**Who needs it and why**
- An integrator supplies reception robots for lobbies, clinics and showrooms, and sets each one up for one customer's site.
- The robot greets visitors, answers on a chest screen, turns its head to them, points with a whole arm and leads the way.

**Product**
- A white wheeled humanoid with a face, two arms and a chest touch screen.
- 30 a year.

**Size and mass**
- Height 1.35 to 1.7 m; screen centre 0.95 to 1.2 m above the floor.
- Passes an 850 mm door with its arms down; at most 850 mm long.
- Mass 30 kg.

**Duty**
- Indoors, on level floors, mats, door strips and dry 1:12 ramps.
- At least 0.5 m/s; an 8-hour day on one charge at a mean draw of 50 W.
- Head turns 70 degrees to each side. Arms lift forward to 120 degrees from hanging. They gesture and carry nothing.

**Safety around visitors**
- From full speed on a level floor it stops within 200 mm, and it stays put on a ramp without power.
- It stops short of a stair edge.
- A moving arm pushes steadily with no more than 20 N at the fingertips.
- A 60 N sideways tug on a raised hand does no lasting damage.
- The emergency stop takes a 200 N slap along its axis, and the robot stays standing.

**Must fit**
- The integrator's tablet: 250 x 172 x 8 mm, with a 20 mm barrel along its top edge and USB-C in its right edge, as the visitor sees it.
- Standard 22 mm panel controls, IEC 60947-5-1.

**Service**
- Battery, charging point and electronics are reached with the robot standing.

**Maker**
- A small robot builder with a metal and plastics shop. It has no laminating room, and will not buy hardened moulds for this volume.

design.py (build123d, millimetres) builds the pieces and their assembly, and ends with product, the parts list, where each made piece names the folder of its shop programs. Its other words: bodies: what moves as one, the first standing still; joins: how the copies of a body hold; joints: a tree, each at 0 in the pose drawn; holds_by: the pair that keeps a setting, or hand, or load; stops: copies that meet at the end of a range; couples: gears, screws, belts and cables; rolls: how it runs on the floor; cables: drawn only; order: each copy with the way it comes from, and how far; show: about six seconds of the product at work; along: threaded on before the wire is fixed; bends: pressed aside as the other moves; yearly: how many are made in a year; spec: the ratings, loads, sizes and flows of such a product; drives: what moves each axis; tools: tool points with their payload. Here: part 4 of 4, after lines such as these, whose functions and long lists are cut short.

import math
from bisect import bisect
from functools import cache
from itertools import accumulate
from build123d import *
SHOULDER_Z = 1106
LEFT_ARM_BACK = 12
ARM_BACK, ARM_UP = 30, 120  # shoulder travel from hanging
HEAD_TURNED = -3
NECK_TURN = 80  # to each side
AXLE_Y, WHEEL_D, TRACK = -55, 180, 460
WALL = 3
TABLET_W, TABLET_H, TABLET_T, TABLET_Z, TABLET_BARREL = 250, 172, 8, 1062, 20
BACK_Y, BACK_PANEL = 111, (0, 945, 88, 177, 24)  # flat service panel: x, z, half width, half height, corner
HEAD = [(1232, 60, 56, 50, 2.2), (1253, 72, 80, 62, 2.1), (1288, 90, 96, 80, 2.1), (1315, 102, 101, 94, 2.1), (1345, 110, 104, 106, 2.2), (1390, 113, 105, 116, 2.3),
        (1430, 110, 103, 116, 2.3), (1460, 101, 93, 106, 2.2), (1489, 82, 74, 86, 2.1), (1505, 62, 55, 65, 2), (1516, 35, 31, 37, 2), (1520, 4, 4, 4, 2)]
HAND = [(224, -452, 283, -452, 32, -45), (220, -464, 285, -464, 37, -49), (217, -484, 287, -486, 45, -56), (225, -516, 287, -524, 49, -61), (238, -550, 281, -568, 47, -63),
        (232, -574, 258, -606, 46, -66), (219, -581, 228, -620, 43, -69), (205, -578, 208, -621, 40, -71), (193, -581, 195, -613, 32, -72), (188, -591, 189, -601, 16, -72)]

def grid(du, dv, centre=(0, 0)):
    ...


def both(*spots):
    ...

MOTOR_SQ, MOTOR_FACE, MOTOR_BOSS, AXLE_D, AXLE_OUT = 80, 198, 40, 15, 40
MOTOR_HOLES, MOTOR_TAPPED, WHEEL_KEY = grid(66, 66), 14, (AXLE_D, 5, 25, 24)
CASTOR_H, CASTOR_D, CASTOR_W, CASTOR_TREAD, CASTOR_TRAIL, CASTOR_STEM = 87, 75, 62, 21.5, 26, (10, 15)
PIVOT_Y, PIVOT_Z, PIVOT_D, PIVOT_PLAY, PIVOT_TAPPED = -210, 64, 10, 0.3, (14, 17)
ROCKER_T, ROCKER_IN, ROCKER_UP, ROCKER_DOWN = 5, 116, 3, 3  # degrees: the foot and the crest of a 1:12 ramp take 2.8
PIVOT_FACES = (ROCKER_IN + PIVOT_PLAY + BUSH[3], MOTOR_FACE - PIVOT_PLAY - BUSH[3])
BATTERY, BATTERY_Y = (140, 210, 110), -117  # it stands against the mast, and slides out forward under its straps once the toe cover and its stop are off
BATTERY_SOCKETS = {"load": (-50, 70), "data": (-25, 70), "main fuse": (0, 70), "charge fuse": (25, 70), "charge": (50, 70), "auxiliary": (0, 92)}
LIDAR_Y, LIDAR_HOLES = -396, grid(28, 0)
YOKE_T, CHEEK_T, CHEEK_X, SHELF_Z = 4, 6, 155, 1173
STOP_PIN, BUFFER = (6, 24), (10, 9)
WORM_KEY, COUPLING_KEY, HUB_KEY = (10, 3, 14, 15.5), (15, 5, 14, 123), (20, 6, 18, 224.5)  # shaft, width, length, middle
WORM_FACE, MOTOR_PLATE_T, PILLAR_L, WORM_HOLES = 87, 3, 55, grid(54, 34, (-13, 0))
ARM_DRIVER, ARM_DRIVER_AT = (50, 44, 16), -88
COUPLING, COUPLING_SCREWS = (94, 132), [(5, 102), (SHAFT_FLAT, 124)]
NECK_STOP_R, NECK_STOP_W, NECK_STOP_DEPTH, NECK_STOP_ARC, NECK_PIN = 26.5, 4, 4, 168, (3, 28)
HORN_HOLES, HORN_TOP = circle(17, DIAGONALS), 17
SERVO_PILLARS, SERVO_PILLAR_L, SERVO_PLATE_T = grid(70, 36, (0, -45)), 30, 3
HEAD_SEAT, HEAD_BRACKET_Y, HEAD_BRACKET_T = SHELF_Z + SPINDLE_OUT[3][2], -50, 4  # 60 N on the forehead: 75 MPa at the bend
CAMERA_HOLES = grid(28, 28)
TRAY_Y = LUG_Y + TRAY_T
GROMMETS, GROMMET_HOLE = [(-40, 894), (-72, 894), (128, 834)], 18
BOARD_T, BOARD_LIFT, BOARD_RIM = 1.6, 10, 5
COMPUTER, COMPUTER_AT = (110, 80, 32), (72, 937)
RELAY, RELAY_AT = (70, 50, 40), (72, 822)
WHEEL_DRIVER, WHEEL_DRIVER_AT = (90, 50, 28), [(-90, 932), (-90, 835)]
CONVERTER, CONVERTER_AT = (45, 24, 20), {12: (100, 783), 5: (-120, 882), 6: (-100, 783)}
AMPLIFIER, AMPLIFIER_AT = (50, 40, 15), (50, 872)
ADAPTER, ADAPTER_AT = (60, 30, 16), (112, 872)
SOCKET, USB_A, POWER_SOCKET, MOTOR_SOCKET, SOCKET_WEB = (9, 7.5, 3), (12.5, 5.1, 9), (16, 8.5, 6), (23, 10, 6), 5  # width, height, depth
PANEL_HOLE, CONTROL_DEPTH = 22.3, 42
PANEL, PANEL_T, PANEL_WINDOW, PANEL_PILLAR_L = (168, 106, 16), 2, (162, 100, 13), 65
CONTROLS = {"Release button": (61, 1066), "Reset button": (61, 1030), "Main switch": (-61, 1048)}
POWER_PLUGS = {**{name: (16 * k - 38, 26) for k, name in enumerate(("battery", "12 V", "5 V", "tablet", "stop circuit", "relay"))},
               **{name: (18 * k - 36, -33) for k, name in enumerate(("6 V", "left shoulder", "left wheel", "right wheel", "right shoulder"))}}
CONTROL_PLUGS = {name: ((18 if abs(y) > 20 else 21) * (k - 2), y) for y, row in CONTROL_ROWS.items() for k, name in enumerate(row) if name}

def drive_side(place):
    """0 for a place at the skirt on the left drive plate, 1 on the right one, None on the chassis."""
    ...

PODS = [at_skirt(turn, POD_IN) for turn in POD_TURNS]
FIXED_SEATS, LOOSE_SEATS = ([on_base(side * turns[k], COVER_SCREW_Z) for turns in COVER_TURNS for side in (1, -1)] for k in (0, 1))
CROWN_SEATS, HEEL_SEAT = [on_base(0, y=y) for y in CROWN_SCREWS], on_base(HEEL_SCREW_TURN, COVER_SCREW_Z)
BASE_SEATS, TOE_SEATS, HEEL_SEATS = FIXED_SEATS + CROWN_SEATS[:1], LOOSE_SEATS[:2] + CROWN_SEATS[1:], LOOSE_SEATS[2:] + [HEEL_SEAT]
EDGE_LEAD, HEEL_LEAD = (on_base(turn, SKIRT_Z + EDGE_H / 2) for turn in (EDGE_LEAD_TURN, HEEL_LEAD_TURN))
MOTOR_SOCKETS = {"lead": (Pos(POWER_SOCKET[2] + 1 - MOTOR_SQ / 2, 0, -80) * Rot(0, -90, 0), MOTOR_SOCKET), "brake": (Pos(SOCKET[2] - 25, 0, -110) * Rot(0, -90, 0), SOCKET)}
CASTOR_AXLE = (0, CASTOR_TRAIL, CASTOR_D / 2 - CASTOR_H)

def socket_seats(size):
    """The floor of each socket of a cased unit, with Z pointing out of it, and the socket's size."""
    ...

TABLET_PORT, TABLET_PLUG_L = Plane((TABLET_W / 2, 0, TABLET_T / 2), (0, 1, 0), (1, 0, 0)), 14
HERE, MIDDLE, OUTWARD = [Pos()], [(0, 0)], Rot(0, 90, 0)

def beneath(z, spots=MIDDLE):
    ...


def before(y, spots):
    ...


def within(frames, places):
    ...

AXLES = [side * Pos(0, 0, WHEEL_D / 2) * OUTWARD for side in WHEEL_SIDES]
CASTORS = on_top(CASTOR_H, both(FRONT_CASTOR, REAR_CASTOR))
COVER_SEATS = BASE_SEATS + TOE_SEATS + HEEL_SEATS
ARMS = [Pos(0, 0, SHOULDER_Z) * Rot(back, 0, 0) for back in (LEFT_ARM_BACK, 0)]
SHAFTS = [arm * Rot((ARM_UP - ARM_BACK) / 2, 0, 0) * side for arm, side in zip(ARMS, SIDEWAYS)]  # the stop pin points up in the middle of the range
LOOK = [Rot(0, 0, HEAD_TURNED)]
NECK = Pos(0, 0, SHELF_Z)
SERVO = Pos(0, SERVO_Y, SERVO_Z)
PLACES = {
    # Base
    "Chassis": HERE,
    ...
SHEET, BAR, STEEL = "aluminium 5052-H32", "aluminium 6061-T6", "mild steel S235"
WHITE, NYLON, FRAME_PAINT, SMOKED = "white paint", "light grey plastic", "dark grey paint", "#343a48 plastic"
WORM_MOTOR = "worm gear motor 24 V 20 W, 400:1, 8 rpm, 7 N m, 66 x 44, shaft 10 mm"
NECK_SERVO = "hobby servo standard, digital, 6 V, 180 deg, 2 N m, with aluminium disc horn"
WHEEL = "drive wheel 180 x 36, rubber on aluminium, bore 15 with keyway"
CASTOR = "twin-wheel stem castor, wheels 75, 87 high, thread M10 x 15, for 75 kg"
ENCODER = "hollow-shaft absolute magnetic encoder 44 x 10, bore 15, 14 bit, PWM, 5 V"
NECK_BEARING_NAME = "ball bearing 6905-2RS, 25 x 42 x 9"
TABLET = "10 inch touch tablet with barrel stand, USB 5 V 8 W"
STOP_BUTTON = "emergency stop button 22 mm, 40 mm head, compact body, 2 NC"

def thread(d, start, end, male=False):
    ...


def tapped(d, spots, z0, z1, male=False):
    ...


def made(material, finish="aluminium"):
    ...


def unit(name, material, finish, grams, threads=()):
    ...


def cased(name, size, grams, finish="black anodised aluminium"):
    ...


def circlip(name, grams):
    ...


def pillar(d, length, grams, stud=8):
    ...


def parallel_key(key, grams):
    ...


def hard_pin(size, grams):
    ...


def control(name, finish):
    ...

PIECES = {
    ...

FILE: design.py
    "Wheel motor screw": {"bought": "ISO4762 M6x16"},
    "Wheel key": parallel_key(WHEEL_KEY, 4.7),
    "Wheel centre": unit(WHEEL, "aluminium", "aluminium", 400),
    "Tyre": unit(WHEEL, "rubber", "black rubber", 290),
    "Wheel washer": unit("large washer ISO 7094 M6", "zinc steel", "zinc steel", 6.5),
    "Wheel screw": {"bought": "ISO4762 M6x16"},
    "Chassis screw": {"bought": "ISO4762 M6x16"},
    "Castor stem": unit(CASTOR, "zinc steel", "zinc steel", 35, tapped(10, MIDDLE, 0, CASTOR_STEM[1], True)),
    "Castor fork": unit(CASTOR, "PA6", "black plastic", 67),
    "Castor wheel": unit(CASTOR, "PA6", "black plastic", 51),
    "Castor nut": {"bought": "ISO4035 M10"},
    "Battery": unit("LiFePO4 battery pack 25.6 V 20 Ah, 210 x 140 x 110, with BMS protection, thermistor, serial charge gauge, 20 A fuse, 7.5 A fuse and diode in its charge port, and fused 1 A auxiliary port", "ABS", "blue plastic", 4300),
    "Battery strap": made(SHEET),
    "Strap nut": {"bought": "CLINCH M4"},
    "Strap screw": {"bought": "ISO4762 M4x10"},
    "Battery stop": made(SHEET),
    "Battery pad": {"bought": "FOOT 10x3"},
    "Battery stop nut": {"bought": "CLINCH M5"},
    "Battery stop screw": {"bought": "ISO4762 M5x12"},
    "Lidar": unit("2D lidar scanner 12 m, USB 5 V 1 W", "ABS", "black plastic", 47, tapped(3, LIDAR_HOLES, 0, 8)),
    "Base unit screw": {"bought": "ISO4762 M3x10"},
    "Sensor pod": made("PA12", "black plastic"),
    "Ultrasonic sensor": unit("ultrasonic range sensor 16 mm, 1.5 m, 5 V 0.05 W", "ABS", "black plastic", 9),
    "Drop sensor": unit("infrared drop sensor 8 mm, analogue range to 300 mm, 5 V 0.1 W", "ABS", "dark grey plastic", 5),
    "Pod screw": {"bought": "TAPPING 3.5x13"},
    # Mast and pedestal
    "Mast foot": made(BAR),
    "Castor arm": made(BAR),
    "Rocker stop": made(BAR),
    "Sill": made(BAR),
    "Mast": made(BAR),
    "Mast lug": made(BAR),
    "Cable duct": unit("self-adhesive cable trunking 40 x 25, 320 long", "PVC", "light grey plastic", 56),
    "Foot screw": {"bought": "ISO4762 M6x12"},
    "Base cover": made("ABS", WHITE),
    "Toe cover": made("ABS", WHITE),
    "Heel cover": made("ABS", WHITE),
    "Safety edge": unit("self-adhesive hollow safety edge sensor 15 x 25, 690 long, with 8.2 kohm end resistor, 5 V", "TPE", "light grey rubber", 105),
    "Heel edge": unit("self-adhesive hollow safety edge sensor 15 x 25, 390 long, wired through, 5 V", "TPE", "light grey rubber", 60),
    "Crown block": made("PA12", NYLON),
    "Heel block": made("PA12", "black plastic"),
    "Front left cover block": made("PA12", NYLON),
    "Front right cover block": made("PA12", NYLON),
    "Rear left cover block": made("PA12", NYLON),
    "Rear right cover block": made("PA12", NYLON),
    "Cover insert": {"bought": "INSERT M4x8"},
    "Cover washer": unit("heavy washer DIN 7349 M4", "zinc steel", "zinc steel", 1.2),
    "Base cover screw": {"bought": "ISO7380 M4x12"},
    "Base collar": made("PA12", NYLON),
    "Ankle ring": made("PA12", NYLON),
    "Ankle insert": {"bought": "INSERT M5x8"},
    "Ankle screw": {"bought": "ISO7380 M5x20"},
    "Pedestal front": made("ABS", WHITE),
    "Pedestal back": made("ABS", WHITE),
    "Seam strip": made("PA12", NYLON),
    "Waist band": made("PA12", "black plastic"),
    "Waist washer": unit("large washer ISO 7094 M6", "zinc steel", "zinc steel", 6.5),
    "Waist screw": {"bought": "ISO4762 M6x16"},
    # Yoke and shoulders
    "Crossbar": made(STEEL, FRAME_PAINT),
    "Cheek": made(STEEL, FRAME_PAINT),
    "Neck shelf": made(STEEL, FRAME_PAINT),
    "Yoke pillar": pillar(6, PANEL_PILLAR_L, 44, 12),
    "Shoulder housing": made(BAR),
    "Housing screw": {"bought": "ISO4762 M6x16"},
    "Felt ring": made("felt", "grey felt"),
    "Shoulder outer ring": {"bought": "BEARING 6002"},
    "Shoulder inner ring": {"bought": "BEARING 6002"},
    "Shoulder spacer": made(BAR),
    "Shaft spacer": made(BAR),
    "Housing circlip": circlip("internal circlip DIN 472 32 x 1.2", 2.2),
    "Shoulder shaft": made("steel C45", "blackened steel"),
    "Shaft circlip": circlip("external circlip DIN 471 15 x 1", 0.7),
    "Stop pin": hard_pin(STOP_PIN, 5.3),
    "Buffer": unit("rubber sleeve 10 x 9 for a 6 mm pin, NBR 90 Shore A", "rubber NBR", "black rubber", 0.6),
    "Worm key": parallel_key(WORM_KEY, 0.9),
    "Coupling key": parallel_key(COUPLING_KEY, 2.5),
    "Hub key": parallel_key(HUB_KEY, 4.7),
    "Encoder case": unit(ENCODER, "aluminium", "black plastic", 28),
    "Encoder rotor": unit(ENCODER, "steel", "steel", 12),
    "Encoder screw": {"bought": "ISO4762 M3x10"},
    "Slip coupling": unit("friction slip coupling 8 N m, bores 10 and 15 with keyways", "steel", "blackened steel", 170, [thread(5, (flat + 1, 0, z), (14, 0, z)) for flat, z in COUPLING_SCREWS]),
    "Coupling screw": {"bought": "ISO4026 M5x8"},
    "Motor pillar": pillar(5, PILLAR_L, 23),
    "Motor plate": made(SHEET),
    "Motor plate screw": {"bought": "ISO4762 M5x12"},
    "Shoulder motor": unit(WORM_MOTOR, "zinc alloy", "zinc alloy", 560, tapped(4, WORM_HOLES, 0, -8)),
    "Shoulder motor shaft": unit(WORM_MOTOR, "steel", "steel", 32),
    "Shoulder motor screw": {"bought": "ISO4762 M4x10"},
    "Shoulder driver": cased("H-bridge motor driver 24 V 5 A with current limit and current output", ARM_DRIVER, 40),
    "Shoulder driver screw": {"bought": "ISO4762 M3x8"},
    # Arms
    "Shoulder hub": made(BAR),
    "Cross screw": {"bought": "ISO4762 M5x25"},
    "Root plate": made(SHEET, WHITE),
    "Hub screw": {"bought": "ISO4762 M5x12"},
    "Root screw": {"bought": "ISO7380 M4x16"},
    "Rivet nut": unit("blind rivet nut M4, flat head, sheet 2-4, steel", "zinc steel", "zinc steel", 1.4, tapped(4, MIDDLE, -5.5, -10)),
    "Left arm": made("PA6", WHITE),
    "Right arm": made("PA6", WHITE),
    "Left hand": made("PA12", WHITE),
    "Right hand": made("PA12", WHITE),
    # Neck
    "Neck housing": made(BAR, "black anodised aluminium"),
    "Neck housing screw": {"bought": "ISO7380 M5x12"},
    "Neck outer ring": unit(NECK_BEARING_NAME, "bearing steel 100Cr6", "steel", 27),
    "Neck inner ring": unit(NECK_BEARING_NAME, "bearing steel 100Cr6", "steel", 15),
    "Neck spacer": made(BAR),
    "Spindle spacer": made(BAR),
    "Neck circlip": circlip("internal circlip DIN 472 42 x 1.75", 5.4),
    "Neck spindle": made(BAR),
    "Spindle circlip": circlip("external circlip DIN 471 25 x 1.2", 1.9),
    "Neck stop pin": hard_pin(NECK_PIN, 1.5),
    "Neck gear": made(BAR),
    "Gear set screw": {"bought": "ISO4026 M5x8"},
    "Servo pillar": pillar(4, SERVO_PILLAR_L, 9),
    "Servo plate": made(STEEL, "zinc steel"),
    "Servo plate screw": {"bought": "ISO4762 M4x10"},
    "Neck servo": unit(NECK_SERVO, "PA6-GF30", "black plastic", 58),
    "Servo horn": unit(NECK_SERVO, "aluminium", "aluminium", 6, tapped(3, HORN_HOLES, HORN_TOP, HORN_TOP - 4)),
    "Servo screw": {"bought": "ISO4762 M3x6"},
    "Servo gear": made("acetal (POM)", "white plastic"),
    "Servo gear screw": {"bought": "ISO4762 M3x12"},
    # Head
    "Head bracket": made(SHEET),
    "Head bracket screw": {"bought": "ISO4762 M4x12"},
    "Camera": unit("USB camera 1080p, 38 x 38, M12 lens, 5 V 1 W", "aluminium", "black plastic", 35, tapped(3, CAMERA_HOLES, 0, 8)),
    "Camera screw": {"bought": "ISO4762 M3x10"},
    "Face shell": made("PA12", WHITE),
    "Face insert": {"bought": "INSERT M4x8"},
    "Face screw": {"bought": "ISO4762 M4x12"},
    "Eye bezel": made("PA12", "black plastic"),
    "Eye window": made("acrylic", SMOKED),
    "Dummy lens": unit("M12 board lens 14 x 14", "ABS", "black plastic", 4),
    "Head cover": made("PA12", WHITE),
    "Head cover screw": {"bought": "ISO4762 M4x10"},
    # Electronics tray
    "Tray": made(SHEET),
    "Tray screw": {"bought": "ISO4762 M6x10"},
    "Tray nut": {"bought": "CLINCH M4"},
    "Cover pillar": pillar(4, BACK_Y - WALL - TRAY_Y, 22),
    "Grommet": unit("rubber grommet 14 x 18 x 2", "rubber", "black rubber", 1),
    "Board standoff": {"bought": "STANDOFF M3x10"},
    "Power board": made("FR4", "green plastic"),
    "Controller board": made("FR4", "green plastic"),
    "Board screw": {"bought": "ISO4762 M3x6"},
    "Computer": cased("fanless embedded computer 12 V 15 W, four USB ports, TTL serial port, Wi-Fi", COMPUTER, 330),
    "Stop relay": cased("emergency stop relay 24 V, two channels, two 20 A contacts in series, two 2 A brake contacts, precharge, guard and inhibit inputs, manual reset", RELAY, 150, "yellow plastic"),
    "Computer converter": cased("DC-DC converter 24 V to 12 V 3 A", CONVERTER, 40),
    "Logic converter": cased("DC-DC converter 24 V to 5 V 3 A", CONVERTER, 40),
    "Servo converter": cased("DC-DC converter 24 V to 6 V 3 A", CONVERTER, 40),
    "Amplifier": cased("USB audio amplifier 12 V 5 W with microphone input", AMPLIFIER, 35),
    "Wheel driver": cased("brushless motor driver 24 V 8 A, serial with 100 ms timeout, with enable input and brake output", WHEEL_DRIVER, 130),
    "Tablet adapter": cased("DC-DC converter 24 V to 5 V 3 A, USB charging port with data passed through", ADAPTER, 35),
    "Tray unit screw": {"bought": "ISO4762 M3x8"},
    # Chest and back
    "Chest": made("ABS", WHITE),
    "Lower left chest block": made("PA12", NYLON),
    "Lower right chest block": made("PA12", NYLON),
    "Upper left chest block": made("PA12", NYLON),
    "Upper right chest block": made("PA12", NYLON),
    "Left tongue": made("PA12", NYLON),
    "Right tongue": made("PA12", NYLON),
    "Chest insert": {"bought": "INSERT M5x8"},
    "Chest washer": unit("heavy washer DIN 7349 M5", "zinc steel", "zinc steel", 2.4),
    "Chest screw": {"bought": "ISO4762 M5x12"},
    "Tablet cradle": made(STEEL, "zinc steel"),
    "Cradle washer": unit("large washer ISO 7093 M4", "zinc steel", "zinc steel", 0.8),
    "Cradle screw": {"bought": "ISO7380 M4x8"},
    "Tablet": unit(TABLET, "aluminium", "black plastic", 500),
    "Tablet screen": unit(TABLET, "glass", "#eef2fb plastic", 70),
    "Tablet stand": unit(TABLET, "aluminium", "aluminium", 85),
    "Tablet plug": unit("flat right-angle USB-C plug, 3 A, moulded on its cable", "PVC", "black plastic", 2),
    "Belly frame": made("PA12", "black plastic"),
    "Belly cloth": made("fabric", "black fabric"),
    "Belly insert": {"bought": "INSERT M4x5"},
    "Belly washer": unit("penny washer 4.3 x 15 x 1.25", "zinc steel", "zinc steel", 1.6),
    "Belly screw": {"bought": "ISO7380 M4x6"},
    "Speaker": unit("3 inch voice speaker with square frame, 4 ohm, 10 W", "zinc steel", "zinc steel", 190),
    "Speaker screw": {"bought": "TAPPING 3.5x9.5"},
    "Microphone": unit("electret microphone 9.7 x 6.7", "aluminium", "aluminium", 1),
    "Back cover": made("ABS", WHITE),
    "Back cover screw": {"bought": "ISO7380 M4x12"},
    "Control panel": made(SHEET, WHITE),
    "Panel screw": {"bought": "ISO7380 M6x10"},
    "Stop console": made("PA12", WHITE),
    "Console insert": {"bought": "INSERT M4x8"},
    "Console screw": {"bought": "ISO4762 M4x10"},
    "Stop button": control(STOP_BUTTON, "yellow plastic"),
    "Stop mushroom": unit(STOP_BUTTON, "PA6", "red plastic", 10),
    "Release button": control("push button 22 mm, four changeover contacts, 24 V 2 A", "black plastic"),
    "Reset button": control("push button 22 mm, 1 NO, 24 V 2 A", "steel"),
    "Main switch": control("latching push switch 22 mm, two poles, 30 V 20 A", "steel"),
    "Charge socket": control("keyed charging socket 22 mm, 30 V 10 A, with inhibit contact", "black plastic"),
    "Panel nut": unit("panel ring nut M22 x 1", "PA6", "black plastic", 2, tapped(22, MIDDLE, 0, 5)),
}
for piece_name, entry in PIECES.items():
    if "bought" not in entry:
        entry["folder"] = piece_name.lower().replace(" ", "_")


# ======== Joins and order of assembly

UP, DOWN, FRONT, REAR = (0, 0, 1), (0, 0, -1), (0, -1, 0), (0, 1, 0)
DRIVE_PLATES = ["Left drive plate-1", "Right drive plate-1"]
COVER_BLOCKS = [f"{end} {side} cover block-1" for end in ("Front", "Rear") for side in ("left", "right")]
CHEST_BLOCKS = [f"{row} {side} chest block-1" for row in ("Lower", "Upper") for side in ("left", "right")] + ["Left tongue-1", "Right tongue-1"]
INSERT_HOSTS = [*COVER_BLOCKS, "Crown block-1", *COVER_BLOCKS[:2], "Crown block-1", *COVER_BLOCKS[2:], "Heel block-1"]
IN_PODS, IN_BELLY = slice(len(PODS)), slice(len(PODS), None)


def every(*names, side=None):
    """The copies of these pieces: all, or those of the left (side 0) or right (1) half."""
    found = []
    for name in names:
        count = len(PLACES[name])
        found += [f"{name}-{k + 1}" for k in range(count) if side is None or 2 * k // count == side]
    return found


def joined(some, hosts, how):
    """Shares the copies out among their hosts, in order."""
    return [[copy, hosts[k * len(hosts) // len(some)], how] for k, copy in enumerate(some)]


def put(some, way, travel):
    return {"put": [some] if isinstance(some, str) else some, "from": [round(v, 5) for v in way], "travel": travel}


def fit(name, travel=25, side=None, only=slice(None), where=lambda place: True):
    """Steps that bring the copies of a piece in along their own axis."""
    ways = {}
    for copy in every(name, side=side)[only]:
        place = PLACES[name][int(copy.rpartition("-")[2]) - 1]
        if where(place):
            ways.setdefault(tuple(round(v, 5) + 0 for v in place.z_axis.direction), []).append(copy)
    return [put(some, way, travel) for way, some in ways.items()]


def group(name, first, *steps):
    return {"group": name, "steps": [{"put": [first] if isinstance(first, str) else first}, *steps]}


def castor_steps(k):
    return [put([f"Castor stem-{k + 1}", f"Castor fork-{k + 1}", *every("Castor wheel")[2 * k:2 * k + 2]], DOWN, 90), put(f"Castor nut-{k + 1}", UP, 20)]


def rocker_steps(side):
    name, out = ("Left rocker", "Right rocker")[side], Vector(1 - 2 * side, 0, 0)
    return [put(every("Pivot shaft", side=side), out, 90),
            group(name + " unit", f"{name}-1", put(every("Wheel motor", "Wheel shaft", side=side), -out, 50), *fit("Wheel motor screw", side=side),
                  put(every("Wheel key", side=side), AXLES[side].y_axis.direction, 10), *castor_steps(side)),
            put(f"@{name} unit", UP, 100), *fit("Pivot screw", 20, side),
            put(every("Wheel centre", "Tyre", side=side), out, 45), *fit("Wheel washer", side=side), *fit("Wheel screw", side=side)]


def skirt_steps(side, blocks):
    """The pods, blocks and sensors of a drive plate, or of the chassis (side None)."""
    def here(place):
        return drive_side(place) == side
    return [*fit("Sensor pod", where=here), *fit("Ultrasonic sensor", 30, only=IN_PODS, where=here), put(blocks, UP, 25), *fit("Pod screw", 15, where=here), *fit("Drop sensor", 35, where=here),
            *[step for k, host in enumerate(INSERT_HOSTS) if host in blocks for step in fit("Cover insert", 12, only=slice(k, k + 1))]]


def drive_steps(side):
    name = f"drive {side + 1}"
    return [group(name, DRIVE_PLATES[side], *fit("Chassis nut", 10, side), *fit("Pivot bracket", side=side), *fit("Chassis screw", side=side), *fit("Pivot bush", 10, side),
                  *fit("Buffer post", side=side), *fit("Buffer post screw", side=side), *fit("Buffer washer", side=side), put(every("Buffer stud", "Rocker buffer", side=side), UP, 25),
                  *rocker_steps(side), *skirt_steps(side, [COVER_BLOCKS[side]])),
            put("@" + name, DOWN, WHEEL_D), *fit("Drive plate screw", side=side)]


def cover_screws(seats):
    first = COVER_SEATS.index(seats[0])
    return [step for name in ("Cover washer", "Base cover screw") for step in fit(name, 15, only=slice(first, first + len(seats)))]


def key_step(name, side):
    return put(every(name, side=side), SHAFTS[side].y_axis.direction, 10)


def shoulder_steps(side):
    name, out = f"shoulder {side + 1}", Vector(1 - 2 * side, 0, 0)
    inboard, outboard = ([f"Shoulder {ring} ring-{2 * side + k}" for ring in ("outer", "inner")] for k in (1, 2))
    return [group(name, every("Shoulder housing", side=side),
                  put(every("Felt ring", side=side), -out, 60), put(outboard, -out, 60),
                  put(every("Shoulder spacer", "Shaft spacer", side=side), -out, 50), put(inboard, -out, 20), put(every("Housing circlip", side=side), -out, 10),
                  group(name + " shaft", every("Shoulder shaft", side=side), *fit("Stop pin", side=side), *fit("Buffer", side=side)), put(f"@{name} shaft", out, 105),
                  put(every("Shaft circlip", side=side), -out, 40), put(every("Encoder case", "Encoder rotor", side=side), -out, 40), *fit("Encoder screw", side=side),
                  key_step("Coupling key", side), put(every("Slip coupling", side=side), -out, 25), *fit("Coupling screw", side=side), *fit("Motor pillar", side=side),
                  group(name + " motor", every("Motor plate", side=side), *fit("Shoulder driver", side=side), *fit("Shoulder driver screw", side=side),
                        put(every("Shoulder motor", "Shoulder motor shaft", side=side), -out, 30), *fit("Shoulder motor screw", side=side), key_step("Worm key", side)),
                  put(f"@{name} motor", -out, 30), *fit("Motor plate screw", side=side)),
            {"put": ["@" + name], "path": [list(out * -84), [0, -120, 0]]}, *fit("Housing screw", side=side)]


def arm_steps(side):
    name, out = ("Left", "Right")[side], Vector(1 - 2 * side, 0, 0)
    return [group(name + " limb", f"{name} arm-1", put(f"{name} hand-1", -ARMS[side].z_axis.direction, 20), *fit("Rivet nut", side=side),
                  group(name + " root", every("Shoulder hub", side=side), *fit("Root plate", side=side), *fit("Hub screw", side=side)),
                  put(f"@{name} root", -out, 20), *fit("Root screw", side=side)),
            key_step("Hub key", side), put(f"@{name} limb", out, 40), *fit("Cross screw", 45, side)]


# Screws into metal on the drives and the running gear get medium threadlocker. Each coupling's inner set screw is nipped up between the pillars once the motor is in.
# The robot is serviced standing. The toe cover gives the battery with its plugs and fuses, the lidar and the front castors; the heel cover the charge socket and the rear castors;
# the back cover the boards; the chest the drivers, the converters, the shoulder motors and the servo.
# For a tyre, a wheel motor or a pivot bush the battery comes out; motor, brake and pod are unplugged through its bay, and the robot is leant back on a trestle.
# One screw of the base cover and four from below then free that side's drive plate. All other shells stay on.
ORDER = [
    {"put": ["Chassis-1"]}, *fit("Drive plate nut", 10), *fit("Strap nut", 10), *fit("Battery stop nut", 10), *skirt_steps(None, COVER_BLOCKS[2:] + ["Heel block-1"]),
    *fit("Charge socket", 50), put("Panel nut-4", FRONT, 45),
    group("mast", "Sill-1", *fit("Castor arm"), *fit("Rocker stop"), put("Mast-1", FRONT, 40), put(every("Mast foot"), DOWN, 20), put(every("Mast lug"), REAR, 20)), put("@mast", UP, 20), *fit("Foot screw", 15),
    put("Cable duct-1", (-1, 0, 0), 20), *castor_steps(2), *castor_steps(3), *fit("Battery strap"), *fit("Strap screw"),
    group("skirt", "Base cover-1", put("Base collar-1", DOWN, 240),
          group("crown", "Crown block-1", *[step for k, host in enumerate(INSERT_HOSTS) if host == "Crown block-1" for step in fit("Cover insert", 12, only=slice(k, k + 1))]),
          put("@crown", DOWN, 30), *cover_screws(CROWN_SEATS[:1]),
          group("pedestal", "Ankle ring-1", *fit("Ankle insert", 12), put("Pedestal front-1", FRONT, 120), put(every("Seam strip"), REAR, 20),
                put("Waist band-1", REAR, 130), put("Pedestal back-1", REAR, 120)),
          put("@pedestal", UP, 20), *fit("Ankle screw")),
    put("@skirt", UP, 1080), *cover_screws(FIXED_SEATS[2:]), *fit("Waist washer"), *fit("Waist screw"),
    *drive_steps(0), *drive_steps(1), *cover_screws(FIXED_SEATS[:2]),
    group("yoke", "Crossbar-1", put("Cheek-1", (1, 0, 0), 20), put("Cheek-2", (-1, 0, 0), 20), put("Neck shelf-1", FRONT, 20), *shoulder_steps(0), *shoulder_steps(1),
          group("neck", "Neck housing-1", put(["Neck outer ring-1", "Neck inner ring-1"], UP, 45), put(every("Neck spacer", "Spindle spacer"), UP, 35),
                put(["Neck outer ring-2", "Neck inner ring-2"], UP, 20),
                *fit("Neck circlip", 10), group("spindle", "Neck spindle-1", *fit("Neck stop pin", 10)), put("@spindle", UP, 75), *fit("Spindle circlip", 35)),
          put("@neck", UP, 35), *fit("Neck housing screw"), put("Neck gear-1", DOWN, 22), *fit("Gear set screw", 12), *fit("Servo pillar", 12),
          group("servo", "Servo plate-1", put(["Neck servo-1", "Servo horn-1"], UP, 35), *fit("Servo screw", 8), *fit("Servo gear"), *fit("Servo gear screw")),
          put("@servo", DOWN, 35), *fit("Servo plate screw", 15)),
    put("@yoke", UP, 110), *fit("Yoke pillar"),
    group("tray", "Tray-1", *fit("Tray nut"), put(every("Board standoff"), FRONT, 15), *fit("Grommet", only=slice(len(GROMMETS))),
          put(every("Wheel driver", "Computer converter", "Logic converter", "Servo converter", "Amplifier", "Tablet adapter"), FRONT, 25),
          put(every("Computer", "Stop relay"), REAR, 25), *fit("Tray unit screw"),
          put(every("Power board", "Controller board"), REAR, 25), *fit("Board screw"), *fit("Cover pillar")),
    put("@tray", REAR, 80), *fit("Tray screw"),
    group("chest", "Chest-1", put(CHEST_BLOCKS, REAR, 50), *fit("Chest insert"), *fit("Tablet cradle"), *fit("Cradle washer"), *fit("Cradle screw"),
          group("tablet", every("Tablet", "Tablet screen", "Tablet stand"), put("Tablet plug-1", (1, 0, 0), 10)), put("@tablet", FRONT, 25),
          group("belly", "Belly frame-1", *fit("Belly insert", 10), *fit("Ultrasonic sensor", 35, only=IN_BELLY), put("Belly cloth-1", FRONT, 20),
                *fit("Speaker"), *fit("Speaker screw"), *fit("Microphone")),
          put("@belly", FRONT, 70), *fit("Belly washer"), *fit("Belly screw")),
    put("@chest", FRONT, 200), *fit("Chest washer"), *fit("Chest screw"),
    group("panel", "Control panel-1", put(every(*CONTROLS), REAR, 50), *fit("Panel nut", 45, only=slice(len(CONTROLS))), *fit("Grommet", only=slice(len(GROMMETS), None)),
          group("console", "Stop console-1", *fit("Console insert", 12), put(every("Stop button", "Stop mushroom"), UP, 50), put("Panel nut-5", DOWN, 70)),
          put("@console", REAR, 20), *fit("Console screw")),
    put("@panel", REAR, 60), *fit("Panel screw"), put("Back cover-1", REAR, 140), *fit("Back cover screw"),
    *arm_steps(0), *arm_steps(1),
    *fit("Head bracket"), *fit("Head bracket screw"), *fit("Camera"), *fit("Camera screw"),
    group("face", "Face shell-1", *fit("Face insert", 12), *fit("Eye bezel"), *fit("Dummy lens"), *fit("Eye window")),
    put("@face", -LOOK[0].y_axis.direction, 170), *fit("Face screw"), put("Head cover-1", LOOK[0].y_axis.direction, 80), *fit("Head cover screw", 45),
    put("Battery-1", FRONT, 440),
    group("stop", "Battery stop-1", put(every("Battery pad"), REAR, 10), *fit("Lidar"), *fit("Base unit screw", 15)),
    {"put": ["@stop"], "path": [[0, 0, 6], [0, -220, 0]]}, *fit("Battery stop screw"),
    group("toe", "Toe cover-1", put("Safety edge-1", FRONT, 140)), put("@toe", FRONT, 180), *cover_screws(TOE_SEATS),
    group("heel", "Heel cover-1", put("Heel edge-1", REAR, 80)), put("@heel", REAR, 120), *cover_screws(HEEL_SEATS),
]

JOINS = [
    *joined(every("Drive plate nut", "Strap nut", "Battery stop nut"), ["Chassis-1"], "press"), *joined(every("Chassis nut"), DRIVE_PLATES, "press"),
    *joined(every("Pivot bush"), every("Pivot bracket"), "press"),
    *joined(every("Tray nut", "Board standoff"), ["Tray-1"], "press"),
    *joined(every("Mast foot", "Castor arm", "Rocker stop", "Mast"), ["Sill-1"], "weld"), *joined(every("Mast lug"), ["Mast-1"], "weld"),  # TIG fillets
    *joined(every("Cheek", "Neck shelf"), ["Crossbar-1"], "weld"),  # TIG fillets
    *joined(every("Ultrasonic sensor"), every("Sensor pod") + 2 * ["Belly frame-1"], "glue"), *joined(every("Drop sensor"), every("Sensor pod") + COVER_BLOCKS[2:], "glue"),
    ["Base collar-1", "Base cover-1", "glue"], *joined(CHEST_BLOCKS, ["Chest-1"], "glue"),  # methacrylate
    *joined(every("Seam strip", "Ankle ring", "Waist band", "Pedestal back"), ["Pedestal front-1"], "glue"),
    *joined(every("Seam strip", "Ankle ring", "Waist band"), ["Pedestal back-1"], "glue"),
    *joined(every("Cover insert"), INSERT_HOSTS, "press"), *joined(every("Belly insert"), ["Belly frame-1"], "press"), *joined(every("Chest insert"), CHEST_BLOCKS[:4], "press"),
    *joined(every("Console insert"), ["Stop console-1"], "press"),
    *joined(every("Ankle insert"), ["Ankle ring-1"], "press"), *joined(every("Face insert"), ["Face shell-1"], "press"),  # all inserts are knurled and set hot
    *joined(every("Shoulder inner ring"), every("Shoulder shaft"), "press"),
    *joined(every("Felt ring"), every("Shoulder housing"), "glue"), *joined(every("Stop pin"), every("Shoulder shaft"), "press"),
    *joined(every("Buffer"), every("Stop pin"), "press"),  # stretched over the pin, and drawn as stretched
    *joined(every("Rivet nut"), every("Left arm", "Right arm"), "crimp"), *joined(every("Left hand", "Right hand"), every("Left arm", "Right arm"), "glue"),
    *joined(every("Neck inner ring", "Neck stop pin"), ["Neck spindle-1"], "press"),
    *joined(every("Eye bezel"), ["Face shell-1"], "glue"), *joined(every("Eye window"), every("Eye bezel"), "glue"), ["Dummy lens-1", "Eye bezel-1", "glue"],
    ["Tablet-1", "Tablet cradle-1", "glue"], ["Cable duct-1", "Mast-1", "glue"], ["Safety edge-1", "Toe cover-1", "glue"], ["Heel edge-1", "Heel cover-1", "glue"],
    *joined(every("Battery pad"), ["Battery stop-1"], "glue"),  # acrylic mounting tape
    ["Belly cloth-1", "Belly frame-1", "glue"], ["Microphone-1", "Belly frame-1", "glue"], ["Tablet plug-1", "Tablet-1", "press"],
]


# ======== Cables

POWER, SIGNAL, BLACK = "#a02020 rubber", "grey rubber", "black rubber"
BEND, ROCKER_LOOP = 3.3, 50  # radius, in diameters; radius of the free loop from a rocker to the frame
CABLE_ENDS = {  # on each piece, with Z along the cable
    **{name: {socket: seat for socket, (seat, _) in socket_seats(size).items()} for name, size in (
        ("Wheel driver", WHEEL_DRIVER), ("Shoulder driver", ARM_DRIVER), ("Computer", COMPUTER), ("Stop relay", RELAY), ("Amplifier", AMPLIFIER), ("Tablet adapter", ADAPTER),
        ("Computer converter", CONVERTER), ("Logic converter", CONVERTER), ("Servo converter", CONVERTER))},
    "Power board": {name: Pos(*spot, BOARD_T) for name, spot in POWER_PLUGS.items()},
    "Controller board": {name: Pos(*spot, BOARD_T) for name, spot in CONTROL_PLUGS.items()},
    "Battery": {name: before(POWER_SOCKET[2] - BATTERY[1] / 2, [spot])[0] for name, spot in BATTERY_SOCKETS.items()},
    "Main switch": {"in": Pos(-5, 0, -CONTROL_DEPTH) * Rot(180, 0, 0), "out": Pos(5, 0, -CONTROL_DEPTH) * Rot(180, 0, 0)},
    "Charge socket": dict(zip(("charge", "inhibit"), beneath(-CONTROL_DEPTH, grid(10, 0)))),
    **{name: {"lead": beneath(-CONTROL_DEPTH)[0]} for name in ("Stop button", "Reset button")},
    "Release button": dict(zip(("relay", "battery", "left", "right"), beneath(-CONTROL_DEPTH, grid(9, 9)))),
    "Camera": {"lead": beneath(0)[0]},
    "Tablet plug": {"lead": beneath(-TABLET_PLUG_L, [(TABLET_W / 2 + 2, 0)])[0]},
    "Safety edge": {"lead": EDGE_LEAD * beneath(0.1)[0]},
    "Heel edge": dict(zip(("link", "lead"), within([HEEL_LEAD], beneath(0.1, grid(-4, 0))))),
    "Wheel motor": {name: seat for name, (seat, _) in MOTOR_SOCKETS.items()},
    "Shoulder motor": {"lead": Pos(-106, 0, -18) * Rot(0, -90, 0)},
    "Encoder case": {"left": Pos(0, 22, -6) * Rot(-90, 0, 0), "right": Pos(0, -22, -6) * Rot(90, 0, 0)},
    "Neck servo": {"lead": Pos(0, 10.2, -22) * Rot(-90, 0, 0)},
    "Lidar": {"lead": Pos(-19, 0, 8) * Rot(0, -90, 0)},
    "Ultrasonic sensor": {"lead": Pos(0, -3, -26) * Rot(180, 0, 0), "link": Pos(0, 4, -26) * Rot(180, 0, 0)},
    "Drop sensor": {"lead": Pos(0, 0, 1.5)},
    "Speaker": {"lead": Pos(0, 31, 14)},
    "Microphone": {"lead": Pos(0, 0, 6.7)},
}


def plug(piece, socket, straight, copy=1):
    """A cable's end, and the first corner behind it."""
    seat = PLACES[piece][copy - 1] * CABLE_ENDS[piece][socket]
    return [seat.position, (seat * Pos(0, 0, straight)).position]


def cable(d, finish, start, runs, end, aside=0.0, rocker=None):
    """Straight runs with round bends. Each word of runs leads to the next corner: z760 rises to that height, x30,y60 runs aslant. From a rocker, the second bend is the free loop."""
    corners = list(start)
    for run in runs.split():
        to = {word[0]: int(word[1:]) for word in run.split(",")}
        corners.append(Vector([to.get(axis, value) for axis, value in zip("xyz", corners[-1])]))
    corners += end[::-1]
    ways = [(b - a).normalized() for a, b in zip(corners, corners[1:])]
    shift = Plane(corners[0], z_dir=ways[0]).x_dir * aside
    points = [(corners[0] + shift, ways[0])]
    for corner, into, out in zip(corners[1:], ways, ways[1:]):
        radius = ROCKER_LOOP if rocker and len(points) == 3 else BEND * (d + 2 * abs(aside))
        reach = radius * math.tan(math.radians(into.get_angle(out)) / 2)
        points.append((corner + shift - into * reach, into))
        shift = shift.rotate(Axis((0, 0, 0), into.cross(out)), into.get_angle(out))
        points.append((corner + shift + out * reach, out))
    points.append((corners[-1] + shift, ways[-1]))
    bodies = 4 * [rocker or "frame"] + ["head" if p.Z > HEAD_SEAT else "frame" for p, _ in points[4:]]
    return {"d": d, "finish": finish, "through": [[body, [round(v, 2) for v in p], [round(v, 4) for v in way]] for body, (p, way) in zip(bodies, points)]}


def twin(width, *way):
    """Two single cores side by side, out and back."""
    return [cable(width / 2, finish, *way, side * width / 4) for finish, side in ((POWER, 1), (BLACK, -1))]

# Every sheathed cable carries its own return. Plugs and cable ties are left out, and each cable runs on to its socket or pad
# Rails:
#   25.6 V, 20 A (17 A at most): battery with its fuse, two-pole main switch, power board's XT60 inlet; two single cores of 2.5 mm2.
#   Charge, 29.2 V, 5 A: charge socket, to the battery's own diode and 7.5 A fuse; two cores of 1 mm2.
#   Motor rail, 25.6 V, 15 A: power board's fuse, stop relay's contacts (XT60, 1.5 mm2), then both wheel drivers (XT30, 1 mm2; 5 A each and 0.25 A for the brake) and,
#     through a fuse each, both shoulder drivers (limited to 1.5 A) and the servo converter (0.8 A).
#   12 V, 3 A: computer converter, to the computer with camera and lidar on its USB (17 W) and the amplifier (6 W).
#   6 V, 3 A: servo converter, through the controller board to the neck servo.
#   5 V, 3 A: logic converter, through the controller board to the encoders, the range and drop sensors and the safety edge (0.3 A).
#   Tablet, 5 V, 3 A: tablet adapter, which charges the tablet (1.6 A) and passes the computer's USB data on to it.
#   Auxiliary, 25.6 V, 0.5 A: the battery's own port with a 1 A resetting fuse, to the release button alone. The load port shuts at 5 % of charge; this one opens the brakes for two hours more.
# Each wheel motor has a cable for phases and Hall sensors to its wheel driver, and one for its brake. Both rise from the motor and take the rocker's 8 mm in a free loop, 10 mm or more from the battery.
# Each wheel driver has a serial line and a wired enable from the controller board. It halts when the enable is low or unplugged, and 100 ms after its last command.
# Each shoulder motor hangs on its H-bridge, which gets PWM from the controller board; its worm holds the arm. Encoder and motor current report to that board, which halts an arm that meets something.
# Both channels of the stop button, the reset button and the charge socket's inhibit contact go to the stop relay, which cuts the motor rail and with it all five drives.
# Its monitor cable tells the controller board of a stop and of a charger, and brings the guard line back: that opens the relay, without firmware, for a pressed or cut safety edge,
#   a drop sensor that sees no floor, or the watchdog. The relay closes again when the guard has been clear for 2 s; after the stop button it needs the reset.
# Each brake is fed from its driver through a contact of its own in the stop relay, so a coasting motor cannot hold it open; a clamp on the power board takes the rail's surge.
# The spring brakes give 2 to 2.5 m/s2, against 3.2 at which the rear castors lift: from 0.62 m/s the robot stops in 130 mm, with 50 ms of delay. They hold it on 1:8.
# While the release button is held, its changeover contacts take both brakes off the relay and put them on the auxiliary port: a stopped, switched-off or flat robot then rolls at 18 N.
# The battery's gauge has a serial line to the controller board. A pod's drop sensor shares the cable of its ultrasonic sensor; every sensor has an input of its own.
# The camera's cable twists on the neck's axis. There is no fan. The two safety edges are one loop, which ends in the toe's 8.2 k resistor; their leads have plugs behind the covers.
# The leads of tablet, speaker, microphone and belly sensors hang in loops, so that the chest comes forward far enough to unplug them.
CABLES = [
    # Battery and 24 V
    *twin(7.2, plug("Battery", "load", 45), "x-39,z157 y-6 z638 x-24,z653 z1048", plug("Main switch", "in", 51)),
    *twin(7.2, plug("Main switch", "out", 31), "x-94,z1014 y102,z996 x-34", plug("Power board", "battery", 54)),
    *twin(5, plug("Battery", "charge", 38), "x77,z136 y71 z64", plug("Charge socket", "charge", 126)),
    *twin(6, plug("Power board", "relay", 46), "x-33 z815", plug("Stop relay", "contacts", 50)),
    *twin(5, plug("Power board", "left wheel", 54), "z898 y-24", plug("Wheel driver", "supply", 38)),
    *twin(5, plug("Power board", "right wheel", 42), "x-97,z762 y-24", plug("Wheel driver", "supply", 38, 2)),
    cable(4, POWER, plug("Power board", "left shoulder", 55), "x23 z1008 y14 z974", plug("Shoulder driver", "supply", 25)),
    cable(4, POWER, plug("Power board", "right shoulder", 40), "z861 x-76 z893 y-14", plug("Shoulder driver", "supply", 51, 2)),
    # Motors
    cable(7, POWER, plug("Wheel motor", "lead", 47), "x-10 x-26,y-6,z270 z609 x-22,y-14,z622 z906 y-30,z932", plug("Wheel driver", "motor", 44), rocker="left rocker"),
    cable(7, POWER, plug("Wheel motor", "lead", 44, 2), "x-85,y-2 x-39,y3,z272 z722 x-73,y-30", plug("Wheel driver", "motor", 44, 2), rocker="right rocker"),
    cable(4, POWER, plug("Shoulder driver", "motor", 25), "", plug("Shoulder motor", "lead", 26)),
    cable(4, POWER, plug("Shoulder driver", "motor", 25, 2), "", plug("Shoulder motor", "lead", 26, 2)),
    cable(3, POWER, plug("Controller board", "servo", 29), "x-49,z1007 y0 z1117", plug("Neck servo", "lead", 40)),
    # Low voltage rails
    cable(3, POWER, plug("Power board", "12 V", 42), "z762 x22 y-3 z783", plug("Computer converter", "in", 22)),
    cable(3, POWER, plug("Power board", "5 V", 35), "x-73,z889 y-3 x-116", plug("Logic converter", "in", 22)),
    cable(3, POWER, plug("Power board", "6 V", 35), "z763 x-91 y-3", plug("Servo converter", "in", 22)),
    cable(3, POWER, plug("Power board", "tablet", 39), "z893 x-35 y-20 z872", plug("Tablet adapter", "supply", 43)),
    cable(3, POWER, plug("Computer converter", "second out", 22), "x112,z762 y41 z895 x-2 z914", plug("Computer", "supply", 22)),
    cable(3, POWER, plug("Computer converter", "out", 22), "z846 x41", plug("Amplifier", "supply", 27)),
    cable(3, POWER, plug("Logic converter", "out", 28), "x-152 y44 x-114 y77", plug("Controller board", "5 V", 29)),
    cable(3, POWER, plug("Servo converter", "out", 26), "x-122,z769 y74 z934", plug("Controller board", "6 V", 30)),
    # Stop circuit
    cable(3, POWER, plug("Power board", "stop circuit", 36), "x-86,z861 x-15 y63", plug("Stop relay", "coil", 55)),
    cable(4, SIGNAL, plug("Stop relay", "stop", 26), "x38 z996 x0,y80 z1028", plug("Stop button", "lead", 19)),
    *twin(3, plug("Stop relay", "reset", 27), "z1010 y50", plug("Reset button", "lead", 15)),
    cable(3, SIGNAL, plug("Stop relay", "monitor", 23), "x23 z940", plug("Controller board", "relay", 50)),
    cable(3, SIGNAL, plug("Charge socket", "inhibit", 16), "z43 x-24 y24 z747 y85 z774 x93", plug("Stop relay", "inhibit", 15)),
    # Brakes
    cable(3, POWER, plug("Wheel driver", "brake", 16), "y-24 x126 z835", plug("Stop relay", "left brake", 24)),
    cable(3, POWER, plug("Wheel driver", "brake", 16, 2), "y-20 x-51 z762 x118 y63", plug("Stop relay", "right brake", 14)),
    cable(3, POWER, plug("Stop relay", "brakes", 26), "z1008 y42 x93,z1036 x56,z1060", plug("Release button", "relay", 14)),
    cable(3, POWER, plug("Battery", "auxiliary", 25), "z163 y-80 x30,y10 y36 x-53,z240 x-41,y17,z274 z612 x-62 y38 x35 y7 z1039", plug("Release button", "battery", 14)),
    cable(3, POWER, plug("Wheel motor", "brake", 51), "x60,y70 x-20,y54,z249 x-28,y23,z274 z638 y44 x34 y10 z1030", plug("Release button", "left", 17), rocker="left rocker"),
    cable(3, POWER, plug("Wheel motor", "brake", 59, 2), "x-67,y47 x-37,y24,z271 z616 y45 x46 y18 z1030", plug("Release button", "right", 23), rocker="right rocker"),
    # Controller board to drivers and sensors
    cable(3, SIGNAL, plug("Battery", "data", 31), "x-32,z125 z161 y-11 x-31,y2 z624 x-37,y25 z890 y62 x-30,y77,z888", plug("Controller board", "battery", 29)),
    cable(3, SIGNAL, plug("Controller board", "left wheel", 29), "x-67,z894 y-13 x-114", plug("Wheel driver", "signal", 24)),
    cable(3, SIGNAL, plug("Controller board", "right wheel", 30), "x-118 z886 y46 x-151 y-11 x-115", plug("Wheel driver", "signal", 22, 2)),
    cable(3, SIGNAL, plug("Controller board", "left driver", 29), "x33 z1007 y34 x97 z976", plug("Shoulder driver", "signal", 23)),
    cable(3, SIGNAL, plug("Controller board", "right driver", 29), "z1008 y32 z977", plug("Shoulder driver", "signal", 22, 2)),
    cable(3, SIGNAL, plug("Controller board", "left encoder", 33), "x40 z1083 x133 y-37", plug("Encoder case", "left", 15)),
    cable(3, SIGNAL, plug("Controller board", "right encoder", 29), "x-114 z1083 y-37 z1106", plug("Encoder case", "right", 15, 2)),
    cable(3, SIGNAL, plug("Ultrasonic sensor", "lead", 57), "y-182 z159 x-28 y8 x-24,z171 z732 x-28,z744 y80 z885", plug("Controller board", "pod 1", 32)),
    cable(3, SIGNAL, plug("Ultrasonic sensor", "lead", 42, 2), "x-73,z73 y-255 z157 x-27 x-32,y-222 y8 z622 x-58,y37 y74 z894", plug("Controller board", "pod 2", 31)),
    cable(3, SIGNAL, plug("Ultrasonic sensor", "lead", 40, 3), "z107 x83 y-96 z151 x-24 y13 z885 x-45,z893 y81", plug("Controller board", "pod 3", 33)),
    cable(3, SIGNAL, plug("Ultrasonic sensor", "lead", 42, 4), "z113 x-80 z142 y12 x-41 z722 x-62 y72 z884 x-90,y77", plug("Controller board", "pod 4", 29)),
    cable(3, SIGNAL, plug("Ultrasonic sensor", "lead", 30, 5), "x-33,z93 y24 z763 y53 x-40,y78 z862 x-108", plug("Controller board", "pod 5", 30)),
    cable(3, SIGNAL, plug("Drop sensor", "lead", 25, 6), "x-28 y19 x-24,z111 z897 x-42,y25 y80", plug("Controller board", "left drop", 32)),
    cable(3, SIGNAL, plug("Drop sensor", "lead", 24, 7), "x-81 y23 x-41 z893 y83 z926", plug("Controller board", "right drop", 35)),
    cable(3, SIGNAL, plug("Ultrasonic sensor", "lead", 32, 6), "z731 x30,z720 y26 z763 y78 z959", plug("Controller board", "left belly", 30)),
    cable(3, SIGNAL, plug("Ultrasonic sensor", "lead", 16, 7), "z720 x-68 y54 z775 y80 x-94 y98,z860", plug("Controller board", "right belly", 45)),
    cable(3, SIGNAL, plug("Safety edge", "lead", 26), "x78,z74 y-273 z163 x57 y49 x10,z92 y190", plug("Heel edge", "link", 48)),
    cable(3, SIGNAL, plug("Heel edge", "lead", 49), "z95 x-15,y130 x-47,y44,z229 x-32,y15,z274 z615 x-28,z624 z670 y95 z908 x-72", plug("Controller board", "safety edge", 24)),
    *[cable(2, SIGNAL, plug("Ultrasonic sensor", "link", 12, k + 1), "", plug("Drop sensor", "lead", 18, k + 1)) for k in range(len(PODS))],
    # Computer, tablet and sound
    cable(3, BLACK, plug("Computer", "controller", 35), "y78", plug("Controller board", "host", 30)),
    cable(3, BLACK, plug("Lidar", "lead", 15), "y-224 z144 x-24,z155 y2 z759 x-45 y57 x-15 z849", plug("Computer", "lidar", 57)),
    cable(3, BLACK, plug("Computer", "tablet", 50), "x123,z835 y-26", plug("Tablet adapter", "host", 55)),
    cable(3.5, BLACK, plug("Tablet adapter", "tablet", 51), "x118,z858 z815 y-89 z1049", plug("Tablet plug", "lead", 19)),
    cable(4, BLACK, plug("Computer", "camera", 51), "x28,y73 z1008 y0 z1086 x0 z1400", plug("Camera", "lead", 50)),
    cable(3, BLACK, plug("Computer", "audio", 44), "x127,y47,z839 y-18 x57", plug("Amplifier", "audio", 48)),
    *twin(3, plug("Amplifier", "speaker", 22), "y-14 x15 z750 y-61 z841", plug("Speaker", "lead", 22)),
    *twin(2, plug("Amplifier", "microphone", 19), "x75,y19 z750 y-74 x54", plug("Microphone", "lead", 21)),
]

ARM_PIECES = ("Shoulder shaft", "Shoulder inner ring", "Shaft circlip", "Stop pin", "Encoder rotor", "Slip coupling", "Coupling screw", "Shoulder motor shaft",
              "Shaft spacer", "Buffer", "Worm key", "Coupling key", "Hub key", "Shoulder hub", "Cross screw", "Root plate", "Hub screw", "Root screw", "Rivet nut")
WHEEL_PIECES = ("Wheel shaft", "Wheel key", "Wheel centre", "Tyre", "Wheel washer", "Wheel screw")
ROCKER_PIECES = ("Pivot shaft", "Pivot screw", "Wheel motor", "Wheel motor screw")
SIDES, CORNERS = ("left", "right"), ("front left", "front right", "rear left", "rear right")
CASTOR_WHEELS = {f"{corner} castor {k}": (corner, place) for corner, place in zip(CORNERS, CASTORS) for k in (1, 2)}


def hinge(name, on, moves, at, axis, span=None):
    return {"name": name, "type": "hinge", "on": on, "moves": moves, "at": list(at), "axis": axis, **({"range": span} if span else {})}


product = {
    "name": "Humanoid reception robot with chest tablet",
    "yearly": 30,
    "pieces": PIECES,
    "bodies": {
        "frame": ["Chassis-1"],
        "left arm": every("Left arm", "Left hand") + every(*ARM_PIECES, side=0),
        "right arm": every("Right arm", "Right hand") + every(*ARM_PIECES, side=1),
        "head": every("Neck spindle", "Neck inner ring", "Spindle circlip", "Neck stop pin", "Neck gear", "Gear set screw", "Head bracket", "Head bracket screw", "Camera",
                      "Spindle spacer", "Camera screw", "Face shell", "Face insert", "Face screw", "Eye bezel", "Eye window", "Dummy lens", "Head cover", "Head cover screw"),
        "servo output": every("Servo horn", "Servo gear", "Servo gear screw"),
        "left wheel": every(*WHEEL_PIECES, side=0),
        "right wheel": every(*WHEEL_PIECES, side=1),
        **{f"{name} rocker": [f"{name.title()} rocker-1", f"Castor stem-{k + 1}", f"Castor nut-{k + 1}", *every(*ROCKER_PIECES, side=k)] for k, name in enumerate(SIDES)},
        **{f"{corner} fork": [fork] for corner, fork in zip(CORNERS, every("Castor fork"))},
        **{name: [wheel] for name, wheel in zip(CASTOR_WHEELS, every("Castor wheel"))},
    },
    "joins": JOINS,
    "joints": [
        hinge("left shoulder", "frame", "left arm", (CHEEK_X, 0, SHOULDER_Z), (-1, 0, 0), [LEFT_ARM_BACK - ARM_BACK, LEFT_ARM_BACK + ARM_UP]),
        hinge("right shoulder", "frame", "right arm", (-CHEEK_X, 0, SHOULDER_Z), (-1, 0, 0), [-ARM_BACK, ARM_UP]),
        hinge("neck", "frame", "head", NECK.position, UP, [-NECK_TURN - HEAD_TURNED, NECK_TURN - HEAD_TURNED]),
        hinge("neck servo", "frame", "servo output", SERVO.position, UP),
        *[{**hinge(f"{name} rocker", "frame", f"{name} rocker", (x, PIVOT_Y, PIVOT_Z), (-1, 0, 0), [-ROCKER_DOWN, ROCKER_UP]), "holds_by": "load"}  # the floor sets its angle
          for name, (x, _) in zip(SIDES, both((sum(PIVOT_FACES) / 2, 0)))],
        hinge("left wheel", "left rocker", "left wheel", (MOTOR_FACE, AXLE_Y, WHEEL_D / 2), (1, 0, 0)),
        hinge("right wheel", "right rocker", "right wheel", (-MOTOR_FACE, AXLE_Y, WHEEL_D / 2), (1, 0, 0)),
        *[hinge(f"{corner} swivel", on, f"{corner} fork", place.position, UP) for corner, on, place in zip(CORNERS, ("left rocker", "right rocker", "frame", "frame"), CASTORS)],
        *[hinge(name, f"{corner} fork", name, place.position + CASTOR_AXLE, (1, 0, 0)) for name, (corner, place) in CASTOR_WHEELS.items()],
    ],
    "stops": [{"joint": f"{name} rocker", "at": at, "between": [f"{name.title()} rocker-1", met]}
              for name, stop, plate in zip(SIDES, every("Rocker stop"), DRIVE_PLATES) for at, met in ((-ROCKER_DOWN, stop), (ROCKER_UP, plate))],
    "bends": [[buffer, f"{name.title()} rocker-1"] for name, buffer in zip(SIDES, every("Rocker buffer"))],
    "couples": [{"follows": "neck servo", "drive": "neck", "ratio": -1, "between": ["Servo gear-1", "Neck gear-1"]}],
    "drives": [  # a shoulder's peak is its coupling's slip; a wheel's is what 5 A give through 50:1 at 80 %
        *[{"joint": f"{name} shoulder", "by": every("Shoulder motor", "Shoulder motor shaft", side=k), "rated": 7, "peak": 8, "speed": 38} for k, name in enumerate(SIDES)],
        {"joint": "neck", "by": ["Neck servo-1", "Servo horn-1"], "rated": 0.6, "peak": 1.8, "speed": 60},
        *[{"joint": f"{name} wheel", "by": every("Wheel motor", "Wheel shaft", side=k), "rated": 7.6, "peak": 11.5, "speed": 396, "brake": True} for k, name in enumerate(SIDES)],
    ],
    "tools": [{"on": f"{name} hand-1", "at": (arm * Pos(side * HAND[6][2], HAND[6][5], HAND[6][3])).position, "payload_kg": 0}  # the arms only gesture
              for name, arm, side in zip(("Left", "Right"), ARMS, (1, -1))],
    "rolls": {"along": FRONT, "wheels": [["left wheel", "Tyre-1"], ["right wheel", "Tyre-2"], *map(list, zip(CASTOR_WHEELS, every("Castor wheel")))]},
    "cables": CABLES,
    "order": ORDER,
    "show": [
        {"move": {"roll": 300, "neck": -30, "right shoulder": 35, "left shoulder": 35}, "seconds": 1.4},
        {"move": {"right shoulder": 60, "left shoulder": 65, "neck": 10}, "seconds": 1.2},
        {"move": {"right shoulder": 30, "left shoulder": 95, "neck": 55}, "seconds": 1.2},
        {"move": {"right shoulder": 0, "left shoulder": 0, "neck": 0, "roll": 0}, "seconds": 3.2},
    ],
    "spec": {"size": [None, None, HEAD[-1][0]], "grams": 30000, "volts": 25.6, "watts": 50, "run_hours": 8,
             "loads": [{"on": "Right hand-1", "newtons": 60, "way": (-1, 0, 0)}, {"on": "Stop mushroom-1", "newtons": 200, "way": DOWN}]},  # a tug, and a slap along the button's axis
}
